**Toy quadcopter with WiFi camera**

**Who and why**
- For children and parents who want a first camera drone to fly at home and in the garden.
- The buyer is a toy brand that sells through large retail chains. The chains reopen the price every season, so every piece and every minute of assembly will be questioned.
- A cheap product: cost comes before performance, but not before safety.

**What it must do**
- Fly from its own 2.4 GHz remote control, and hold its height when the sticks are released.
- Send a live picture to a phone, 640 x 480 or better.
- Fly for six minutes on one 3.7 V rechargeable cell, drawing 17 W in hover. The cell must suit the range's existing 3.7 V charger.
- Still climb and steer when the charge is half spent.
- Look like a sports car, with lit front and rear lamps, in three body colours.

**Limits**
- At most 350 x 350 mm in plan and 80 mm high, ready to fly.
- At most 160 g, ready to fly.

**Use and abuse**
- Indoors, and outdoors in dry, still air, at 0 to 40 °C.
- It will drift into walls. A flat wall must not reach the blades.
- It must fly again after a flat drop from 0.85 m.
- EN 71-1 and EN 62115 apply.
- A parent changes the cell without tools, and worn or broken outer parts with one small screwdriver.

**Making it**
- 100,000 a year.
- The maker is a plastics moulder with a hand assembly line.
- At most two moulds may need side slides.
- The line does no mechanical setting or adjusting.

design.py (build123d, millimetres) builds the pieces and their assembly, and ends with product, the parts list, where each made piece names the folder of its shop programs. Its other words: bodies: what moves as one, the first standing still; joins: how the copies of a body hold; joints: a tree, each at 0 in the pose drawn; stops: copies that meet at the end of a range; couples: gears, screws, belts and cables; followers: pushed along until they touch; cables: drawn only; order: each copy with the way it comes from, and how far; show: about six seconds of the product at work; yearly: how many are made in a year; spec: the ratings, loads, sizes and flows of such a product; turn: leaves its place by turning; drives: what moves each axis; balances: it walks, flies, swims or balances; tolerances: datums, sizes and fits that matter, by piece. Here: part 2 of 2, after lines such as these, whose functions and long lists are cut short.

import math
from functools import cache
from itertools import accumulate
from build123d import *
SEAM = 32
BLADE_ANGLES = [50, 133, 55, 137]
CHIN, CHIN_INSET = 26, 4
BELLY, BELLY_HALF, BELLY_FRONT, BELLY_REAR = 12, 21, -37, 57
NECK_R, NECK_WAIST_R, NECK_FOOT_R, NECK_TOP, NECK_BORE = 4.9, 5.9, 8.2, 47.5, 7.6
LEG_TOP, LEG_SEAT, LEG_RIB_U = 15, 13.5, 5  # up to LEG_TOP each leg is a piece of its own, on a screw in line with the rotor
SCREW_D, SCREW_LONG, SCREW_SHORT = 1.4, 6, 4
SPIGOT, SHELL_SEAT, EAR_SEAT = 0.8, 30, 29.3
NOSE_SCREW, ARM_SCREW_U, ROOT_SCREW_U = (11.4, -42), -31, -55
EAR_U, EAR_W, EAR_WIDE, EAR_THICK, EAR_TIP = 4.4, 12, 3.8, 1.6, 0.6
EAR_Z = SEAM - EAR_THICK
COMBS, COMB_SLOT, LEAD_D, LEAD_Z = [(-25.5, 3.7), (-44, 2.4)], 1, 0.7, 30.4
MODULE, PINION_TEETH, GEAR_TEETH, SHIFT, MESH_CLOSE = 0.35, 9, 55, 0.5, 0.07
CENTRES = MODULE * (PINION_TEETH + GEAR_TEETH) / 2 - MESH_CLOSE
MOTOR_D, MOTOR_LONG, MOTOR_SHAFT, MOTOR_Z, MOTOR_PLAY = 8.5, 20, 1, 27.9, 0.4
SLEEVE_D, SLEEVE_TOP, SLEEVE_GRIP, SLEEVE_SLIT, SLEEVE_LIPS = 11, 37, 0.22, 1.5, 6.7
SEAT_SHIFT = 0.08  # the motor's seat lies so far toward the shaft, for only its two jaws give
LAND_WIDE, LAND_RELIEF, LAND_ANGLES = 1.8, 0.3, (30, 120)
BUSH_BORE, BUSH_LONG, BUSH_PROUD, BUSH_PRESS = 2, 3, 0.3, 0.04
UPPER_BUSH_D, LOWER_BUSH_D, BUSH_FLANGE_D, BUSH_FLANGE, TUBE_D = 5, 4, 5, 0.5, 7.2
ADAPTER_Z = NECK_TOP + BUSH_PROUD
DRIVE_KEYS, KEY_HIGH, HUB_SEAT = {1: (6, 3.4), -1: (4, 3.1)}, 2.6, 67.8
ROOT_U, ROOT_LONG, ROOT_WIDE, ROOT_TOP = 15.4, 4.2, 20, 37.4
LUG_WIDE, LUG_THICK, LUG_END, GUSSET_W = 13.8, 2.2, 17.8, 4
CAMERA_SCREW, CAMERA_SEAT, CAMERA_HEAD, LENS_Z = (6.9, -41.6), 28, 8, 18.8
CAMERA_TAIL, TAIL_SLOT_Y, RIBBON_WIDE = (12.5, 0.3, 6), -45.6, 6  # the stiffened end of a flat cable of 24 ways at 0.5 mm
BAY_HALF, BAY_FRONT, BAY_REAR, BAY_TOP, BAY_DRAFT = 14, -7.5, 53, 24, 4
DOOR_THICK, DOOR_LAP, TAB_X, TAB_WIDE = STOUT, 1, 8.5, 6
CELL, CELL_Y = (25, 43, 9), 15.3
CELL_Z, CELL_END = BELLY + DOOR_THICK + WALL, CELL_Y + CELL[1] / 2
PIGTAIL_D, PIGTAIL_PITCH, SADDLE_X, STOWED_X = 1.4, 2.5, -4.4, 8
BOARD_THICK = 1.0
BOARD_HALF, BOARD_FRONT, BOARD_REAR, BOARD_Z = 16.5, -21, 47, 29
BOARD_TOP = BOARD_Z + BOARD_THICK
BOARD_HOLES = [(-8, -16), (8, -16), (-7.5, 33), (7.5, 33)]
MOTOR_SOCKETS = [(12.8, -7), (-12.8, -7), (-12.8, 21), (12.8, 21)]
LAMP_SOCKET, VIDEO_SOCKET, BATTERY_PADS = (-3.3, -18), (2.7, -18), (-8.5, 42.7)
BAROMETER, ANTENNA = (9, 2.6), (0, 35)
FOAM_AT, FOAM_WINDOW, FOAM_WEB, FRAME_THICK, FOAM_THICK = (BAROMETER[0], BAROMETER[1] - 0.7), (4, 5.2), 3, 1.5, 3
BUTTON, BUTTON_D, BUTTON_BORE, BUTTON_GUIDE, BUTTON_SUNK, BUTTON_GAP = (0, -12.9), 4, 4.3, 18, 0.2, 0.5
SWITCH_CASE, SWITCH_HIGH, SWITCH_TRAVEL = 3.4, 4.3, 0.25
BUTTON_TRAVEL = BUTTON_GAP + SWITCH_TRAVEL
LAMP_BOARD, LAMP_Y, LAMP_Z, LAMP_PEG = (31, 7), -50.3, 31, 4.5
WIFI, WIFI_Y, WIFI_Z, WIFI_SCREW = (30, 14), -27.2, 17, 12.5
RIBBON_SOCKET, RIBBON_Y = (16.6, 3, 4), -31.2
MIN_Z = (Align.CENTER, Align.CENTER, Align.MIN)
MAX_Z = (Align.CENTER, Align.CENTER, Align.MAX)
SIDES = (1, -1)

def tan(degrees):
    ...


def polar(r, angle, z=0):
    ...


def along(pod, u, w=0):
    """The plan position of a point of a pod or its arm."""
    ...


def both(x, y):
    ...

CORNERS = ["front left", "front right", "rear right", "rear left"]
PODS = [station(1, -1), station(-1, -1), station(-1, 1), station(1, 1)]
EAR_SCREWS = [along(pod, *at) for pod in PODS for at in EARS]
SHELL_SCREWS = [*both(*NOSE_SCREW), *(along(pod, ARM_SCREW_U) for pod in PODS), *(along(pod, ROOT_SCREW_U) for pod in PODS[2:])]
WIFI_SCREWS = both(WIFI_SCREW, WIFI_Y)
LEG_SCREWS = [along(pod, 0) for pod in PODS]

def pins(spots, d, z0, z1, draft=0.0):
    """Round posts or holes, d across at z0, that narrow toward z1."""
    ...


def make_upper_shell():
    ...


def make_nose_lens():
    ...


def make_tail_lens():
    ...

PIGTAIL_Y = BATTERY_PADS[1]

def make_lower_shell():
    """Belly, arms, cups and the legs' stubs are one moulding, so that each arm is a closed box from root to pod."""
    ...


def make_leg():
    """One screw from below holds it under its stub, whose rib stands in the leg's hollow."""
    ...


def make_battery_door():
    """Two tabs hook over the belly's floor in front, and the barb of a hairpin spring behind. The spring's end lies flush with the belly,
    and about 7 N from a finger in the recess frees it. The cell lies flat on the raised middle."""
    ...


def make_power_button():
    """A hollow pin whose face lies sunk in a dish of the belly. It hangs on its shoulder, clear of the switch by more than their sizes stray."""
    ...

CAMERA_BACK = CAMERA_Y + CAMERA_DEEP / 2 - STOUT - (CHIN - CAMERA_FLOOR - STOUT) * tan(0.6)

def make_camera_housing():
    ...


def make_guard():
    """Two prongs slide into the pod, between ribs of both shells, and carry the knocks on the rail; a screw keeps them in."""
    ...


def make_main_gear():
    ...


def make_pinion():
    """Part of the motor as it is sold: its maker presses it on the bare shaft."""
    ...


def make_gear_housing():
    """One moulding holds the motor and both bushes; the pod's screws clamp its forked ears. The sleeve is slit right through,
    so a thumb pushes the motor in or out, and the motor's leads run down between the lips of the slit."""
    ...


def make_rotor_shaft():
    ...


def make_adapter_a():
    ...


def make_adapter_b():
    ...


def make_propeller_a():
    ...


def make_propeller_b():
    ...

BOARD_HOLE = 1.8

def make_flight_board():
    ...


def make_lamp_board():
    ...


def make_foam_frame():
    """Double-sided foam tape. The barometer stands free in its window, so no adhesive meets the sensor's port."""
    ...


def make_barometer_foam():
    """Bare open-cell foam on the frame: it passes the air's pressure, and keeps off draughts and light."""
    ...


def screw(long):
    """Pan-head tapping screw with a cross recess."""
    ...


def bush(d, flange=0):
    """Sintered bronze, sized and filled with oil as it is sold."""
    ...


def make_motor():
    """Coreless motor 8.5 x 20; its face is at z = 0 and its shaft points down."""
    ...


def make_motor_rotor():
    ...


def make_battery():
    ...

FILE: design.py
def make_camera_head():
    """Sensor block and lens barrel; it looks along +z."""
    with BuildPart() as head:
        Box(CAMERA_HEAD, CAMERA_HEAD, 2.6, align=MIN_Z)
        Cylinder(2.6, 5.6, align=MIN_Z)
        with BuildSketch(Plane.XY.offset(5.6)):
            Circle(1.3)
        extrude(amount=-0.4, taper=30, mode=Mode.SUBTRACT)
    return head.part


def make_wifi_module():
    """Board, shield can, and an upright socket for the camera's flat cable, which is pushed in from above."""
    with BuildPart() as module:
        with BuildSketch():
            RectangleRounded(*WIFI, 1.5)
            with Locations(both(WIFI_SCREW, 0)):
                Circle(BOARD_HOLE / 2, mode=Mode.SUBTRACT)
        extrude(amount=BOARD_THICK)
        with Locations((-1.5, 2.5, BOARD_THICK)):
            Box(15, 7.5, 1.8, align=MIN_Z)
        with Locations((0, RIBBON_Y - WIFI_Y, BOARD_THICK)):
            Box(*RIBBON_SOCKET, align=MIN_Z)
        with Locations((0, RIBBON_Y - WIFI_Y, BOARD_THICK + 1)):
            Box(CAMERA_TAIL[0] - 0.04, *CAMERA_TAIL[1:], align=MIN_Z, mode=Mode.SUBTRACT)
    return module.part


def make_camera_tail():
    with BuildPart() as tail:
        Box(*CAMERA_TAIL, align=MIN_Z)
    return tail.part


# Sockets and plugs: length along the row of poles, width, the socket's height, mated height.
JST_PH, PICO_2, PICO_3, BT2 = (5.9, 4.5, 6, 8), (4.25, 3.2, 4.2, 5.4), (5.5, 3.2, 4.2, 5.4), (6.2, 4, 7.5, 13.5)


def socket(long, wide, high, _):
    with BuildPart() as part:
        Box(long, wide, high, align=MIN_Z)
        with Locations((0, 0, 1.2)):
            Box(long - 1, wide - 1, high, align=MIN_Z, mode=Mode.SUBTRACT)
        with Locations((0, wide / 2, 2)):
            Box(1, 1.2, high, align=MIN_Z, mode=Mode.SUBTRACT)
    return part.part


def plug(long, wide, high, mated):
    with BuildPart() as part:
        with Locations((0, 0, 1.2)):
            Box(long - 0.96, wide - 1, mated - 1.2, align=MIN_Z)
        with Locations((0, wide / 2 - 0.3, 2.2)):
            Box(0.8, 0.6, mated - 2.2, align=MIN_Z)
        with Locations((0, 0, mated)):
            Box(long, wide, 0.8, align=MAX_Z)
    return part.part


def make_switch():
    """Tactile switch 6 x 6, which hangs under the board at z = 0."""
    with BuildPart() as case:
        Box(6, 6, SWITCH_CASE, align=MAX_Z)
        add(pins([(0, 0)], 4.1, -2 + SWITCH_TRAVEL, -3) + pins([(0, 0)], 3.1, -3, -4), mode=Mode.SUBTRACT)
    return case.part


def make_switch_plunger():
    with BuildPart() as plunger:
        add(pins([(0, 0)], 4, -2, -3) + pins([(0, 0)], 3, -3, -SWITCH_HIGH))
    return plunger.part


def make_antenna():
    """A quarter wave of stiff insulated wire, bent toward the tail."""
    with BuildPart() as wire:
        with BuildLine(Plane.YZ) as path:
            FilletPolyline((0, 0), (0, 7), (10, 7), (21, 4), radius=2.5)
        with BuildSketch():
            Circle(0.45)
        sweep(path=path.line)
    return wire.part


# ---------------------------------------------------------------- Assembly
ROTORS = [Pos(pod.position) * Rot(Z=angle) for pod, angle in zip(PODS, BLADE_ANGLES)]
MOTORS = [pod * Pos(-CENTRES, 0, MOTOR_Z) for pod in PODS]
FROM_BELOW = Rot(X=180)
ON_BOARD = [Pos(x, y, BOARD_TOP) * Rot(Z=math.copysign(90, -x)) for x, y in MOTOR_SOCKETS]
STOWED_Z = BELLY + DOOR_THICK + BT2[1] / 2
STOWED = Plane((STOWED_X, PIGTAIL_Y, STOWED_Z), x_dir=(0, -1, 0), z_dir=(-1, 0, 0)).location  # the cell's plug and socket lie on the door, behind the cell

if __name__ == "__main__":
    guard, leg, housing, shaft, gear, pinion = make_guard(), make_leg(), make_gear_housing(), make_rotor_shaft(), make_main_gear(), make_pinion()
    upper_bush, lower_bush = bush(UPPER_BUSH_D), bush(LOWER_BUSH_D, BUSH_FLANGE_D)
    adapter_a, adapter_b, prop_a, prop_b = make_adapter_a(), make_adapter_b(), make_propeller_a(), make_propeller_b()
    motor, motor_rotor, long_screw, short_screw = make_motor(), make_motor_rotor(), screw(SCREW_LONG), screw(SCREW_SHORT)
    motor_socket, motor_plug = socket(*JST_PH), plug(*JST_PH)
    assembly = Compound(children=[
        Location() * make_lower_shell(),  # Lower shell-1
        Location() * make_upper_shell(),  # Upper shell-1
        Location() * make_nose_lens(),  # Nose lens-1
        Location() * make_tail_lens(),  # Tail lens-1
        *[pod * guard for pod in PODS],  # Propeller guard
        *[pod * leg for pod in PODS],  # Leg
        *[pod * housing for pod in PODS],  # Gear housing
        *[pod * Pos(0, 0, ADAPTER_Z - BUSH_LONG) * upper_bush for pod in PODS],  # Bush
        *[pod * Pos(0, 0, EAR_Z - BUSH_FLANGE) * lower_bush for pod in PODS],  # Flanged bush
        *[pod * shaft for pod in PODS],  # Rotor shaft
        *[pod * gear for pod in PODS],  # Main gear
        *[pod * Pos(-CENTRES, 0) * pinion for pod in PODS[1::2]],  # Pinion CW
        *[pod * Pos(-CENTRES, 0) * pinion for pod in PODS[0::2]],  # Pinion CCW
        *[place * motor for place in MOTORS[1::2]],  # Motor CW
        *[place * motor for place in MOTORS[0::2]],  # Motor CCW
        *[place * motor_rotor for place in MOTORS[1::2]],  # Armature CW
        *[place * motor_rotor for place in MOTORS[0::2]],  # Armature CCW
        *[place * adapter_a for place in ROTORS[0::2]],  # Propeller adapter A
        *[place * adapter_b for place in ROTORS[1::2]],  # Propeller adapter B
        *[place * prop_a for place in ROTORS[0::2]],  # Propeller A
        *[place * prop_b for place in ROTORS[1::2]],  # Propeller B
        Location() * make_camera_housing(),  # Camera housing-1
        Pos(0, CAMERA_BACK, LENS_Z) * Rot(X=90) * make_camera_head(),  # Camera head-1
        Pos(0, WIFI_Y, WIFI_Z) * make_wifi_module(),  # WiFi module-1
        Pos(0, RIBBON_Y, WIFI_Z + BOARD_THICK + 1) * make_camera_tail(),  # Camera plug-1
        Pos(0, 0, BOARD_Z) * make_flight_board(),  # Flight board-1
        Pos(0, LAMP_Y, LAMP_Z) * make_lamp_board(),  # Lamp board-1
        Pos(*FOAM_AT, BOARD_TOP) * make_foam_frame(),  # Foam frame-1
        Pos(*FOAM_AT, BOARD_TOP + FRAME_THICK) * make_barometer_foam(),  # Barometer foam-1
        Pos(*ANTENNA, BOARD_TOP) * make_antenna(),  # Antenna-1
        Pos(*BUTTON, BOARD_Z) * make_switch(),  # Power switch-1
        Pos(*BUTTON, BOARD_Z) * make_switch_plunger(),  # Switch plunger-1
        Pos(*BUTTON) * make_power_button(),  # Power button-1
        *[place * motor_socket for place in ON_BOARD],  # Motor socket
        *[place * motor_plug for place in ON_BOARD],  # Motor plug
        Pos(*LAMP_SOCKET, BOARD_TOP) * socket(*PICO_2),  # Lamp socket-1
        Pos(*LAMP_SOCKET, BOARD_TOP) * plug(*PICO_2),  # Lamp plug-1
        Pos(*VIDEO_SOCKET, BOARD_TOP) * socket(*PICO_3),  # Video socket-1
        Pos(*VIDEO_SOCKET, BOARD_TOP) * plug(*PICO_3),  # Video plug-1
        STOWED * socket(*BT2),  # Battery socket-1
        STOWED * plug(*BT2),  # Battery plug-1
        Pos(0, CELL_Y, CELL_Z) * make_battery(),  # Battery-1
        Location() * make_battery_door(),  # Battery door-1
        *[Pos(*at, SHELL_SEAT) * FROM_BELOW * long_screw for at in SHELL_SCREWS],  # Screw
        *[Pos(*at, EAR_SEAT) * FROM_BELOW * long_screw for at in EAR_SCREWS],  # Screw
        *[pod * Pos(ROOT_U, 0, SEAM - LUG_THICK) * FROM_BELOW * long_screw for pod in PODS],  # Screw
        *[place * Pos(0, 0, HUB_SEAT) * long_screw for place in ROTORS],  # Screw
        *[Pos(*at, CAMERA_SEAT) * long_screw for at in both(*CAMERA_SCREW)],  # Screw
        *[Pos(*at, LEG_SEAT) * FROM_BELOW * long_screw for at in LEG_SCREWS],  # Screw
        *[Pos(*at, BOARD_TOP) * short_screw for at in BOARD_HOLES],  # Board screw
        *[Pos(*at, WIFI_Z + BOARD_THICK) * short_screw for at in WIFI_SCREWS],  # Board screw
        Pos(0, LAMP_Y, LAMP_Z + BOARD_THICK) * short_screw,  # Board screw-7
    ])


# ---------------------------------------------------------------- Wiring
UP, DOWN, AFT, AHEAD = Vector(0, 0, 1), Vector(0, 0, -1), Vector(0, 1, 0), Vector(0, -1, 0)
LAMP_PADS = [(-6, 0), (-4, 0)]


def cable(d, finish, points):
    return {"d": d, "finish": finish, "through": [["frame", list(Vector(at)), list(Vector(way).normalized())] for at, way in points]}


def motor_lead(k, side, colour):
    """Down the slit of the motor's sleeve, through the combs of the lower shell's arm, and up beside the board to the plug."""
    pod, tail, inward, bend = PODS[k], MOTOR_Z + MOTOR_LONG, (-1, 0, 0), 3 * LEAD_D
    (x, y), rear, slit = MOTOR_SOCKETS[k], k > 1, -CENTRES - SLEEVE_LIPS + 0.9
    in_pod = [((slit + 2 * bend, 1.2, tail), UP), ((slit + bend, 1.2, tail + bend), inward), ((slit, 1.2, tail), DOWN), ((slit, 0.36, SLEEVE_TOP), DOWN),
              ((slit, 0.36, LEAD_Z + bend + 0.4), DOWN), ((slit - 2.6, 0.9, LEAD_Z), (-2, side, 0)), ((COMBS[0][0] + 1, COMBS[0][1], LEAD_Z), inward),
              ((ARM_SCREW_U - 2, COMBS[0][1], LEAD_Z), inward), ((*COMBS[1], LEAD_Z), inward), ((ROOT_SCREW_U + 1, 3.7 if rear else 2.4, LEAD_Z), inward)]
    points = [((pod * Pos(u, side * w, z)).position, (Rot(*pod.orientation) * Pos(*way)).position) for (u, w, z), way in in_pod]
    hand, onward = math.copysign(1, x), AHEAD if rear else AFT
    pole = Vector(x, y + hand * side, BOARD_TOP + JST_PH[3])
    outer = hand * side * onward.Y > 0
    lane, inboard = Vector(hand * (BOARD_HALF + 1.6 + outer), pole.Y, SEAM + 0.5), Vector(-hand, 0)
    rise = [(lane - onward * 8, onward), (pole - inboard * 2 * (bend + 0.1), UP), (pole + (UP - inboard) * (bend + 0.1), inboard), (pole, DOWN)]
    return cable(LEAD_D, colour + " plastic", points + rise)


def lamp_lead(pole, colour):
    start = Vector(LAMP_SOCKET[0] + 1.25 * (pole - 0.5), LAMP_SOCKET[1], BOARD_TOP + PICO_2[3])
    end, top = Vector(LAMP_PADS[pole][0], LAMP_Y, LAMP_Z + BOARD_THICK), start.Z + 2.4
    return cable(0.6, colour + " plastic", [(start, UP), (start + (UP + AHEAD) * 2.4, AHEAD), ((end.X, end.Y + top - end.Z, top), AHEAD), (end, DOWN)])


def video_lead(pole, colour):
    start = Vector(VIDEO_SOCKET[0] + 1.25 * (pole - 1), VIDEO_SOCKET[1], BOARD_TOP + PICO_3[3])
    end = Vector(8.4 + 1.25 * (pole - 1), start.Y - 6, WIFI_Z + BOARD_THICK)
    return cable(0.6, colour + " plastic", [(start, UP), (start + (UP + AHEAD) * 3, AHEAD), (start + AHEAD * 6, DOWN), (end, DOWN)])


def pigtail(side, colour):
    """From the flight board over the saddle and round a loop in the bay: pulled straight, it holds the whole socket 8 mm clear of the belly."""
    y, under, r, left = PIGTAIL_Y + side * PIGTAIL_PITCH / 2, BOARD_Z - PIGTAIL_D / 2, 3 * PIGTAIL_D, Vector(1, 0)
    loop = [((STOWED_X + polar(r, angle).X, y, STOWED_Z + r + polar(r, angle).Y), (polar(1, angle).Y, 0, -polar(1, angle).X)) for angle in (60, 0, -90)]
    return cable(PIGTAIL_D, colour + " silicone", [((BATTERY_PADS[0], y, under), left), ((SADDLE_X + 1, y, under), left), *loop])


def cell_lead(side, colour):
    x, y, r = STOWED_X - BT2[3], PIGTAIL_Y + side * PIGTAIL_PITCH / 2, (3.5 + side / 2) * PIGTAIL_D
    return cable(PIGTAIL_D, colour + " silicone", [((x, y, STOWED_Z), (-1, 0, 0)), ((x - r, y - r, STOWED_Z), AHEAD), ((x - r, CELL_END, STOWED_Z), AHEAD)])


def camera_ribbon():
    y, mouth = CAMERA_SCREW[1], WIFI_Z + BOARD_THICK + 1 + CAMERA_TAIL[2]
    r = (RIBBON_Y - y) / 2
    return cable(0.2, "#b8742a plastic", [((0, y, LENS_Z + CAMERA_HEAD / 2), UP), ((0, y, CHIN + 1), UP), ((0, y + r, CHIN + 1 + r), AFT),
                                          ((0, RIBBON_Y, CHIN + 1), DOWN), ((0, RIBBON_Y, mouth), DOWN)])


# ---------------------------------------------------------------- Product
FOUR = (1, 2, 3, 4)
# A motor's hand is seen from its shaft, which points down; a rotor's hand is seen from above, and 1 is anticlockwise.
MOTOR_COPIES = ["Motor CCW-1", "Motor CW-1", "Motor CCW-2", "Motor CW-2"]
ARMATURES, PINIONS = ([name.replace("Motor", part) for name in MOTOR_COPIES] for part in ("Armature", "Pinion"))
PROPELLERS = ["Propeller A-1", "Propeller B-1", "Propeller A-2", "Propeller B-2"]
ADAPTERS = [name.replace("Propeller", "Propeller adapter") for name in PROPELLERS]
HANDS = [1, -1, 1, -1]
CONNECTORS = [("Motor", k) for k in FOUR] + [("Lamp", 1), ("Video", 1)]
BLACK, SLATE = "#202124 plastic", "#3d4758 plastic"
MOTOR_NAME = "coreless brushed DC motor 8.5 x 20, 3.7 V 7 W, 63000 rpm unloaded, 1 mm shaft, {}, with 9-tooth pinion and 130 mm leads"
SWITCH_NAME = "tactile push switch 6 x 6 x 4.3, 12 V 50 mA"


def copies(name, first, last):
    return [f"{name}-{k}" for k in range(first, last + 1)]


def put(names, way=None, travel=15):
    step = {"put": [names] if isinstance(names, str) else list(names)}
    return {**step, "from": list(way), "travel": travel} if way else step


def made(folder, material, finish):
    return {"folder": folder, "material": material, "finish": finish}


def bought(name, material, finish, grams):
    return {"bought": name, "material": material, "finish": finish, "grams": grams}


def drive_steps(k):
    """The housing takes the motor and the shaft; the adapter is pressed on while an anvil can still reach the shaft's head."""
    n = k + 1
    return [{"group": f"spindle {n}", "steps": [put(f"Rotor shaft-{n}"), put(f"Main gear-{n}", UP, 34)]},
            {"group": f"drive {n}", "steps": [put(f"Gear housing-{n}"), put(f"Flanged bush-{n}", DOWN, 6), put(f"Bush-{n}", UP, 6),
                                              put([MOTOR_COPIES[k], ARMATURES[k], PINIONS[k]], UP, 24),
                                              put(f"@spindle {n}", DOWN, 34), put(ADAPTERS[k], UP)]}]


def spin(degrees):
    return {f"{corner} rotor": degrees for corner in CORNERS}


product = {
    "name": "Toy quadcopter with WiFi camera",
    "yearly": 100000,
    "pieces": {
        "Lower shell": made("lower_shell", "ABS", BLACK),
        "Upper shell": made("upper_shell", "ABS", "#f4742a plastic"),
        "Nose lens": made("nose_lens", "PC", "#1a6fb0 plastic"),
        "Tail lens": made("tail_lens", "PC", "#d9dcdf plastic"),
        "Propeller guard": made("guard", "PP", BLACK),
        "Leg": made("leg", "PP", BLACK),
        "Gear housing": made("gear_housing", "PA6-GF30", BLACK),
        "Rotor shaft": made("rotor_shaft", "stainless steel 304", "stainless steel"),
        "Main gear": made("main_gear", "acetal (POM)", "white plastic"),
        "Propeller adapter A": made("adapter_a", "PA6", "#101012 plastic"),
        "Propeller adapter B": made("adapter_b", "PA6", "#101012 plastic"),
        "Propeller A": made("propeller_a", "PP", SLATE),
        "Propeller B": made("propeller_b", "PP", SLATE),
        "Camera housing": made("camera_housing", "ABS", BLACK),
        "Power button": made("power_button", "ABS", BLACK),
        "Battery door": made("battery_door", "ABS", BLACK),
        "Flight board": made("flight_board", "FR4", "green"),
        "Lamp board": made("lamp_board", "FR4", "green"),
        "Foam frame": made("foam_frame", "foam", "black foam"),
        "Barometer foam": made("barometer_foam", "foam", "black foam"),
        "Bush": bought("oil-impregnated sintered bronze bush 2 x 5 x 3", "sintered bronze", "bronze", 0.33),
        "Flanged bush": bought("oil-impregnated sintered bronze bush 2 x 4 x 3 with flange 5 x 0.5", "sintered bronze", "bronze", 0.21),
        "Motor CW": bought(MOTOR_NAME.format("clockwise"), "steel", "nickel", 4.3),
        "Armature CW": bought(MOTOR_NAME.format("clockwise"), "copper", "steel", 0.9),
        "Motor CCW": bought(MOTOR_NAME.format("anticlockwise"), "steel", "nickel", 4.3),
        "Armature CCW": bought(MOTOR_NAME.format("anticlockwise"), "copper", "steel", 0.9),
        "Pinion CW": bought(MOTOR_NAME.format("clockwise"), "brass", "brass", 0.25),
        "Pinion CCW": bought(MOTOR_NAME.format("anticlockwise"), "brass", "brass", 0.25),
        "Battery": bought("lithium polymer pouch cell 3.7 V 0.6 Ah 25C with protection board", "lithium polymer", "aluminium", 17),
        "Camera head": bought("camera module 8 x 8, 1280 x 720, with lens and flat cable", "plastic", "#14161c plastic", 0.5),
        "Camera plug": bought("stiffened end of the camera module's flat cable, 24 ways at 0.5 mm", "PET", "#b8742a plastic", 0.03),
        "WiFi module": bought("WiFi video module 2.4 GHz with antenna, 3.7 V 1 W", "FR4", "#1f4f9a plastic", 2.5),
        "Antenna": bought("wire antenna 2.4 GHz, 28 mm", "copper", "white plastic", 0.05),
        "Power switch": bought(SWITCH_NAME, "PA6", "black plastic", 0.2),
        "Switch plunger": bought(SWITCH_NAME, "PA6", "black plastic", 0.03),
        "Motor socket": bought("JST B2B-PH-K header, 2 poles, 2 A", "PA6", "white plastic", 0.15),
        "Motor plug": bought("JST PHR-2 plug, 2 poles, 2 A", "PA6", "white plastic", 0.1),
        "Lamp socket": bought("Molex PicoBlade 53047 header, 2 poles, 1 A", "PA6", "white plastic", 0.05),
        "Lamp plug": bought("Molex PicoBlade 51021 plug, 2 poles, 1 A", "PA6", "white plastic", 0.04),
        "Video socket": bought("Molex PicoBlade 53047 header, 3 poles, 1 A", "PA6", "white plastic", 0.07),
        "Video plug": bought("Molex PicoBlade 51021 plug, 3 poles, 1 A", "PA6", "white plastic", 0.05),
        "Battery socket": bought("BT2.0 socket on a 35 mm pigtail, 2 poles, 9 A", "PA6", "white plastic", 0.7),
        "Battery plug": bought("BT2.0 plug, 2 poles, 9 A", "PA6", "red plastic", 0.25),
        "Screw": {"bought": f"TAPPING {SCREW_D}x{SCREW_LONG}"},
        "Board screw": {"bought": f"TAPPING {SCREW_D}x{SCREW_SHORT}"},
    },
    "bodies": {
        "frame": ["Lower shell-1"],
        **{f"{corner} rotor": [f"Rotor shaft-{n}", f"Main gear-{n}", ADAPTERS[n - 1], PROPELLERS[n - 1], f"Screw-{20 + n}"] for n, corner in zip(FOUR, CORNERS)},
        **{f"{corner} armature": [ARMATURES[n - 1], PINIONS[n - 1]] for n, corner in zip(FOUR, CORNERS)},
        "button": ["Power button-1"],
        "plunger": ["Switch plunger-1"],
    },
    "joins": [
        ["Nose lens-1", "Upper shell-1", "glue"], ["Tail lens-1", "Upper shell-1", "glue"],
        ["Camera head-1", "Camera housing-1", "glue"], ["Foam frame-1", "Flight board-1", "glue"], ["Barometer foam-1", "Foam frame-1", "glue"],
        ["Battery door-1", "Lower shell-1", "snap"],
        ["Power switch-1", "Flight board-1", "solder"], ["Antenna-1", "Flight board-1", "solder"],
        *[[f"{kind} socket-{n}", "Flight board-1", "solder"] for kind, n in CONNECTORS],
        *[[f"{kind} plug-{n}", f"{kind} socket-{n}", "press"] for kind, n in CONNECTORS],
        ["Battery plug-1", "Battery socket-1", "press"], ["Camera plug-1", "WiFi module-1", "press"],
        *[[f"{piece}-{n}", f"Gear housing-{n}", "press"] for n in FOUR for piece in ("Bush", "Flanged bush")],
        *[[MOTOR_COPIES[n - 1], f"Gear housing-{n}", "press"] for n in FOUR],
        *[[f"Gear housing-{n}", "Upper shell-1", "press"] for n in FOUR],
        *[[piece, f"Rotor shaft-{n}", "press"] for n in FOUR for piece in (f"Main gear-{n}", ADAPTERS[n - 1])],
    ],
    "joints": [
        *[{"name": f"{corner} rotor", "type": "hinge", "on": "frame", "moves": f"{corner} rotor", "at": [*along(pod, 0), NECK_TOP], "axis": [0, 0, hand]}
          for corner, pod, hand in zip(CORNERS, PODS, HANDS)],
        *[{"name": f"{corner} motor", "type": "hinge", "on": "frame", "moves": f"{corner} armature", "at": [*along(pod, -CENTRES), MOTOR_Z], "axis": [0, 0, hand]}
          for corner, pod, hand in zip(CORNERS, PODS, HANDS)],
        {"name": "power button", "type": "slide", "on": "frame", "moves": "button", "at": [*BUTTON, BELLY], "axis": [0, 0, 1], "range": [0, BUTTON_TRAVEL]},
        {"name": "power switch", "type": "slide", "on": "frame", "moves": "plunger", "at": [*BUTTON, BOARD_Z], "axis": [0, 0, 1], "range": [0, SWITCH_TRAVEL]},
    ],
    # The button takes up its gap, and then ends its stroke with the plunger, inside the switch.
    "stops": [{"joint": "power button", "at": 0, "between": ["Power button-1", "Lower shell-1"]},
              {"joint": "power switch", "at": SWITCH_TRAVEL, "between": ["Switch plunger-1", "Power switch-1"]}],
    "followers": [{"joint": "power switch", "between": ["Switch plunger-1", "Power button-1"], "toward": -1}],
    "couples": [{"follows": f"{corner} motor", "drive": f"{corner} rotor", "ratio": -GEAR_TEETH / PINION_TEETH, "between": [PINIONS[n - 1], f"Main gear-{n}"]}
                for n, corner in zip(FOUR, CORNERS)],
    # The motor (0.32 ohm, 0.56 mN m an ampere) gives 0.9 mN m lasting and 1.05 at the limit of 2 A, through 6.11 : 1 at 90 %.
    # Hovering at 137 g takes 4 mN m at the rotor, 80 % of the lasting rating, at about 6,200 rpm.
    # Full throttle lifts 1.5 times the weight on a fresh cell, at 7,500 rpm, and 1.2 times on a half-spent one.
    "drives": [{"joint": f"{corner} rotor", "by": [MOTOR_COPIES[k], ARMATURES[k]], "rated": 0.00495, "peak": 0.0058, "speed": 45000, "brake": False}
               for k, corner in enumerate(CORNERS)],
    # The gears mesh just under the lower bush. One mould half forms its seat, the upper bush's on the same pin, and the motor's.
    "tolerances": {"Gear housing": {"datums": [[EAR_U / 2, EAR_W / 2, EAR_Z], [(LOWER_BUSH_D - BUSH_PRESS) / 2, 0, EAR_Z + 1.5]],
                                    "features": [{"at": list(polar((MOTOR_D - SLEEVE_GRIP) / 2, LAND_ANGLES[0], SLEEVE_TOP - 3) + Vector(SEAT_SHIFT - CENTRES, 0)), "size": [-0.045, 0.045], "position": 0.14}]}},
    "balances": True,
    # Rails: VBAT, 3.7 V from the cell through its plug and the pigtail on J5, 4.6 A in hover and 8.4 A at peak, feeds the four motors.
    #        VSW, 3.7 V 0.4 A behind Q5, which the power button latches, feeds the WiFi module, the lamps and the regulator.
    #        +3V0, 50 mA from U5, feeds controller U1, inertial sensor U2, barometer U3 and radio U4, all on the flight board.
    # Motors: front left Q1 and J1, front right Q2 and J2, rear right Q3 and J3, rear left Q4 and J4; 1.4 A each in hover, two leads each.
    #         U1 reads a shunt under each MOSFET (R22 to R25) in every pulse, and cuts the pulses back to hold 2 A, the plugs' rating, on starting too.
    # Nose lamps: Q7 and J6, two leads. Tail lamps: D7 and D8 on the board, from a pin of U1. WiFi module: J7, with supply, ground and a serial line.
    # Camera: a flat cable to the WiFi module. There are no brakes or encoders.
    # Stopping: U1 turns the gates off on the power button, the app's stop, or a blocked rotor (2 A at under a third of the voltage for 0.2 s).
    #           It eases the throttle to keep VSW over 3.2 V, and lands on a flat cell or loss of signal.
    #           The cell's protection board is the fuse; the cell is charged outside the craft.
    "cables": [
        *[motor_lead(k, side, colour) for k in range(4) for side, colour in zip(SIDES, (("white", "black"), ("red", "blue"))[k % 2])],
        *[lamp_lead(pole, colour) for pole, colour in enumerate(("red", "black"))],
        *[video_lead(pole, colour) for pole, colour in enumerate(("red", "black", "yellow"))],
        *[lead(side, colour) for lead in (pigtail, cell_lead) for side, colour in zip(SIDES, ("black", "red"))],
        camera_ribbon(),
    ],
    "order": [
        *[step for k in range(4) for step in drive_steps(k)],
        {"group": "top", "steps": [put("Upper shell-1"), put(["Nose lens-1", "Tail lens-1"], DOWN, 20)]},
        {"group": "camera", "steps": [put("Camera housing-1"), put("Camera head-1", UP)]},
        {"group": "board", "steps": [put("Flight board-1"), put(["Power switch-1", "Switch plunger-1"], DOWN),
                                     put([*copies("Motor socket", 1, 4), "Lamp socket-1", "Video socket-1", "Antenna-1", "Foam frame-1"], UP), put("Barometer foam-1", UP)]},
        put("Lower shell-1"), put("@camera", DOWN), put(copies("Screw", 25, 26), UP),
        put(["WiFi module-1", "Lamp board-1", "Power button-1"], UP, 25), put(copies("Board screw", 5, 7), UP, 20), put("Camera plug-1", UP, 20),
        put("@board", UP), put(copies("Board screw", 1, 4), UP),
        # Everything is laid into the open lower shell and plugged in from above; the top is a plain lid with no wire on it.
        put([f"@drive {n}" for n in FOUR], UP, 20), put([*copies("Motor plug", 1, 4), "Lamp plug-1", "Video plug-1"], UP),
        put("@top", UP, 45), put(copies("Screw", 1, 16), DOWN, 25),
        put(PROPELLERS, UP), put(copies("Screw", 21, 24), UP),
        *[put(f"Propeller guard-{n}", polar(1, pod.orientation.Z), 12) for n, pod in zip(FOUR, PODS)], put(copies("Screw", 17, 20), DOWN),
        put(copies("Leg", 1, 4), DOWN), put(copies("Screw", 27, 30), DOWN, 25),
        # The cell is plugged to the pigtail outside the craft, and both are tucked into the bay.
        {"group": "cell plug", "steps": [put("Battery socket-1"), put("Battery plug-1", (-1, 0, 0), 10)]},
        put(["@cell plug", "Battery-1"], DOWN),
        {"put": ["Battery door-1"], "turn": {"at": [0, BAY_FRONT - 1, BELLY + DOOR_THICK], "axis": [1, 0, 0], "angle": -14},
         "path": [list(Vector(0, 4, -4 * tan(14))), [0, 0, -15]]},
    ],
    "show": [{"move": {"power button": BUTTON_TRAVEL}, "seconds": 0.4}, {"light": True, "seconds": 0.3}, {"move": {"power button": 0}, "seconds": 0.3},
             {"move": spin(540), "seconds": 1.5}, {"move": spin(5400), "seconds": 4, "steady": True}],
    "spec": {"size": [310, 310, 70], "grams": 120, "volts": 3.7, "watts": 17, "run_hours": 0.1, "use": "toy"},
}
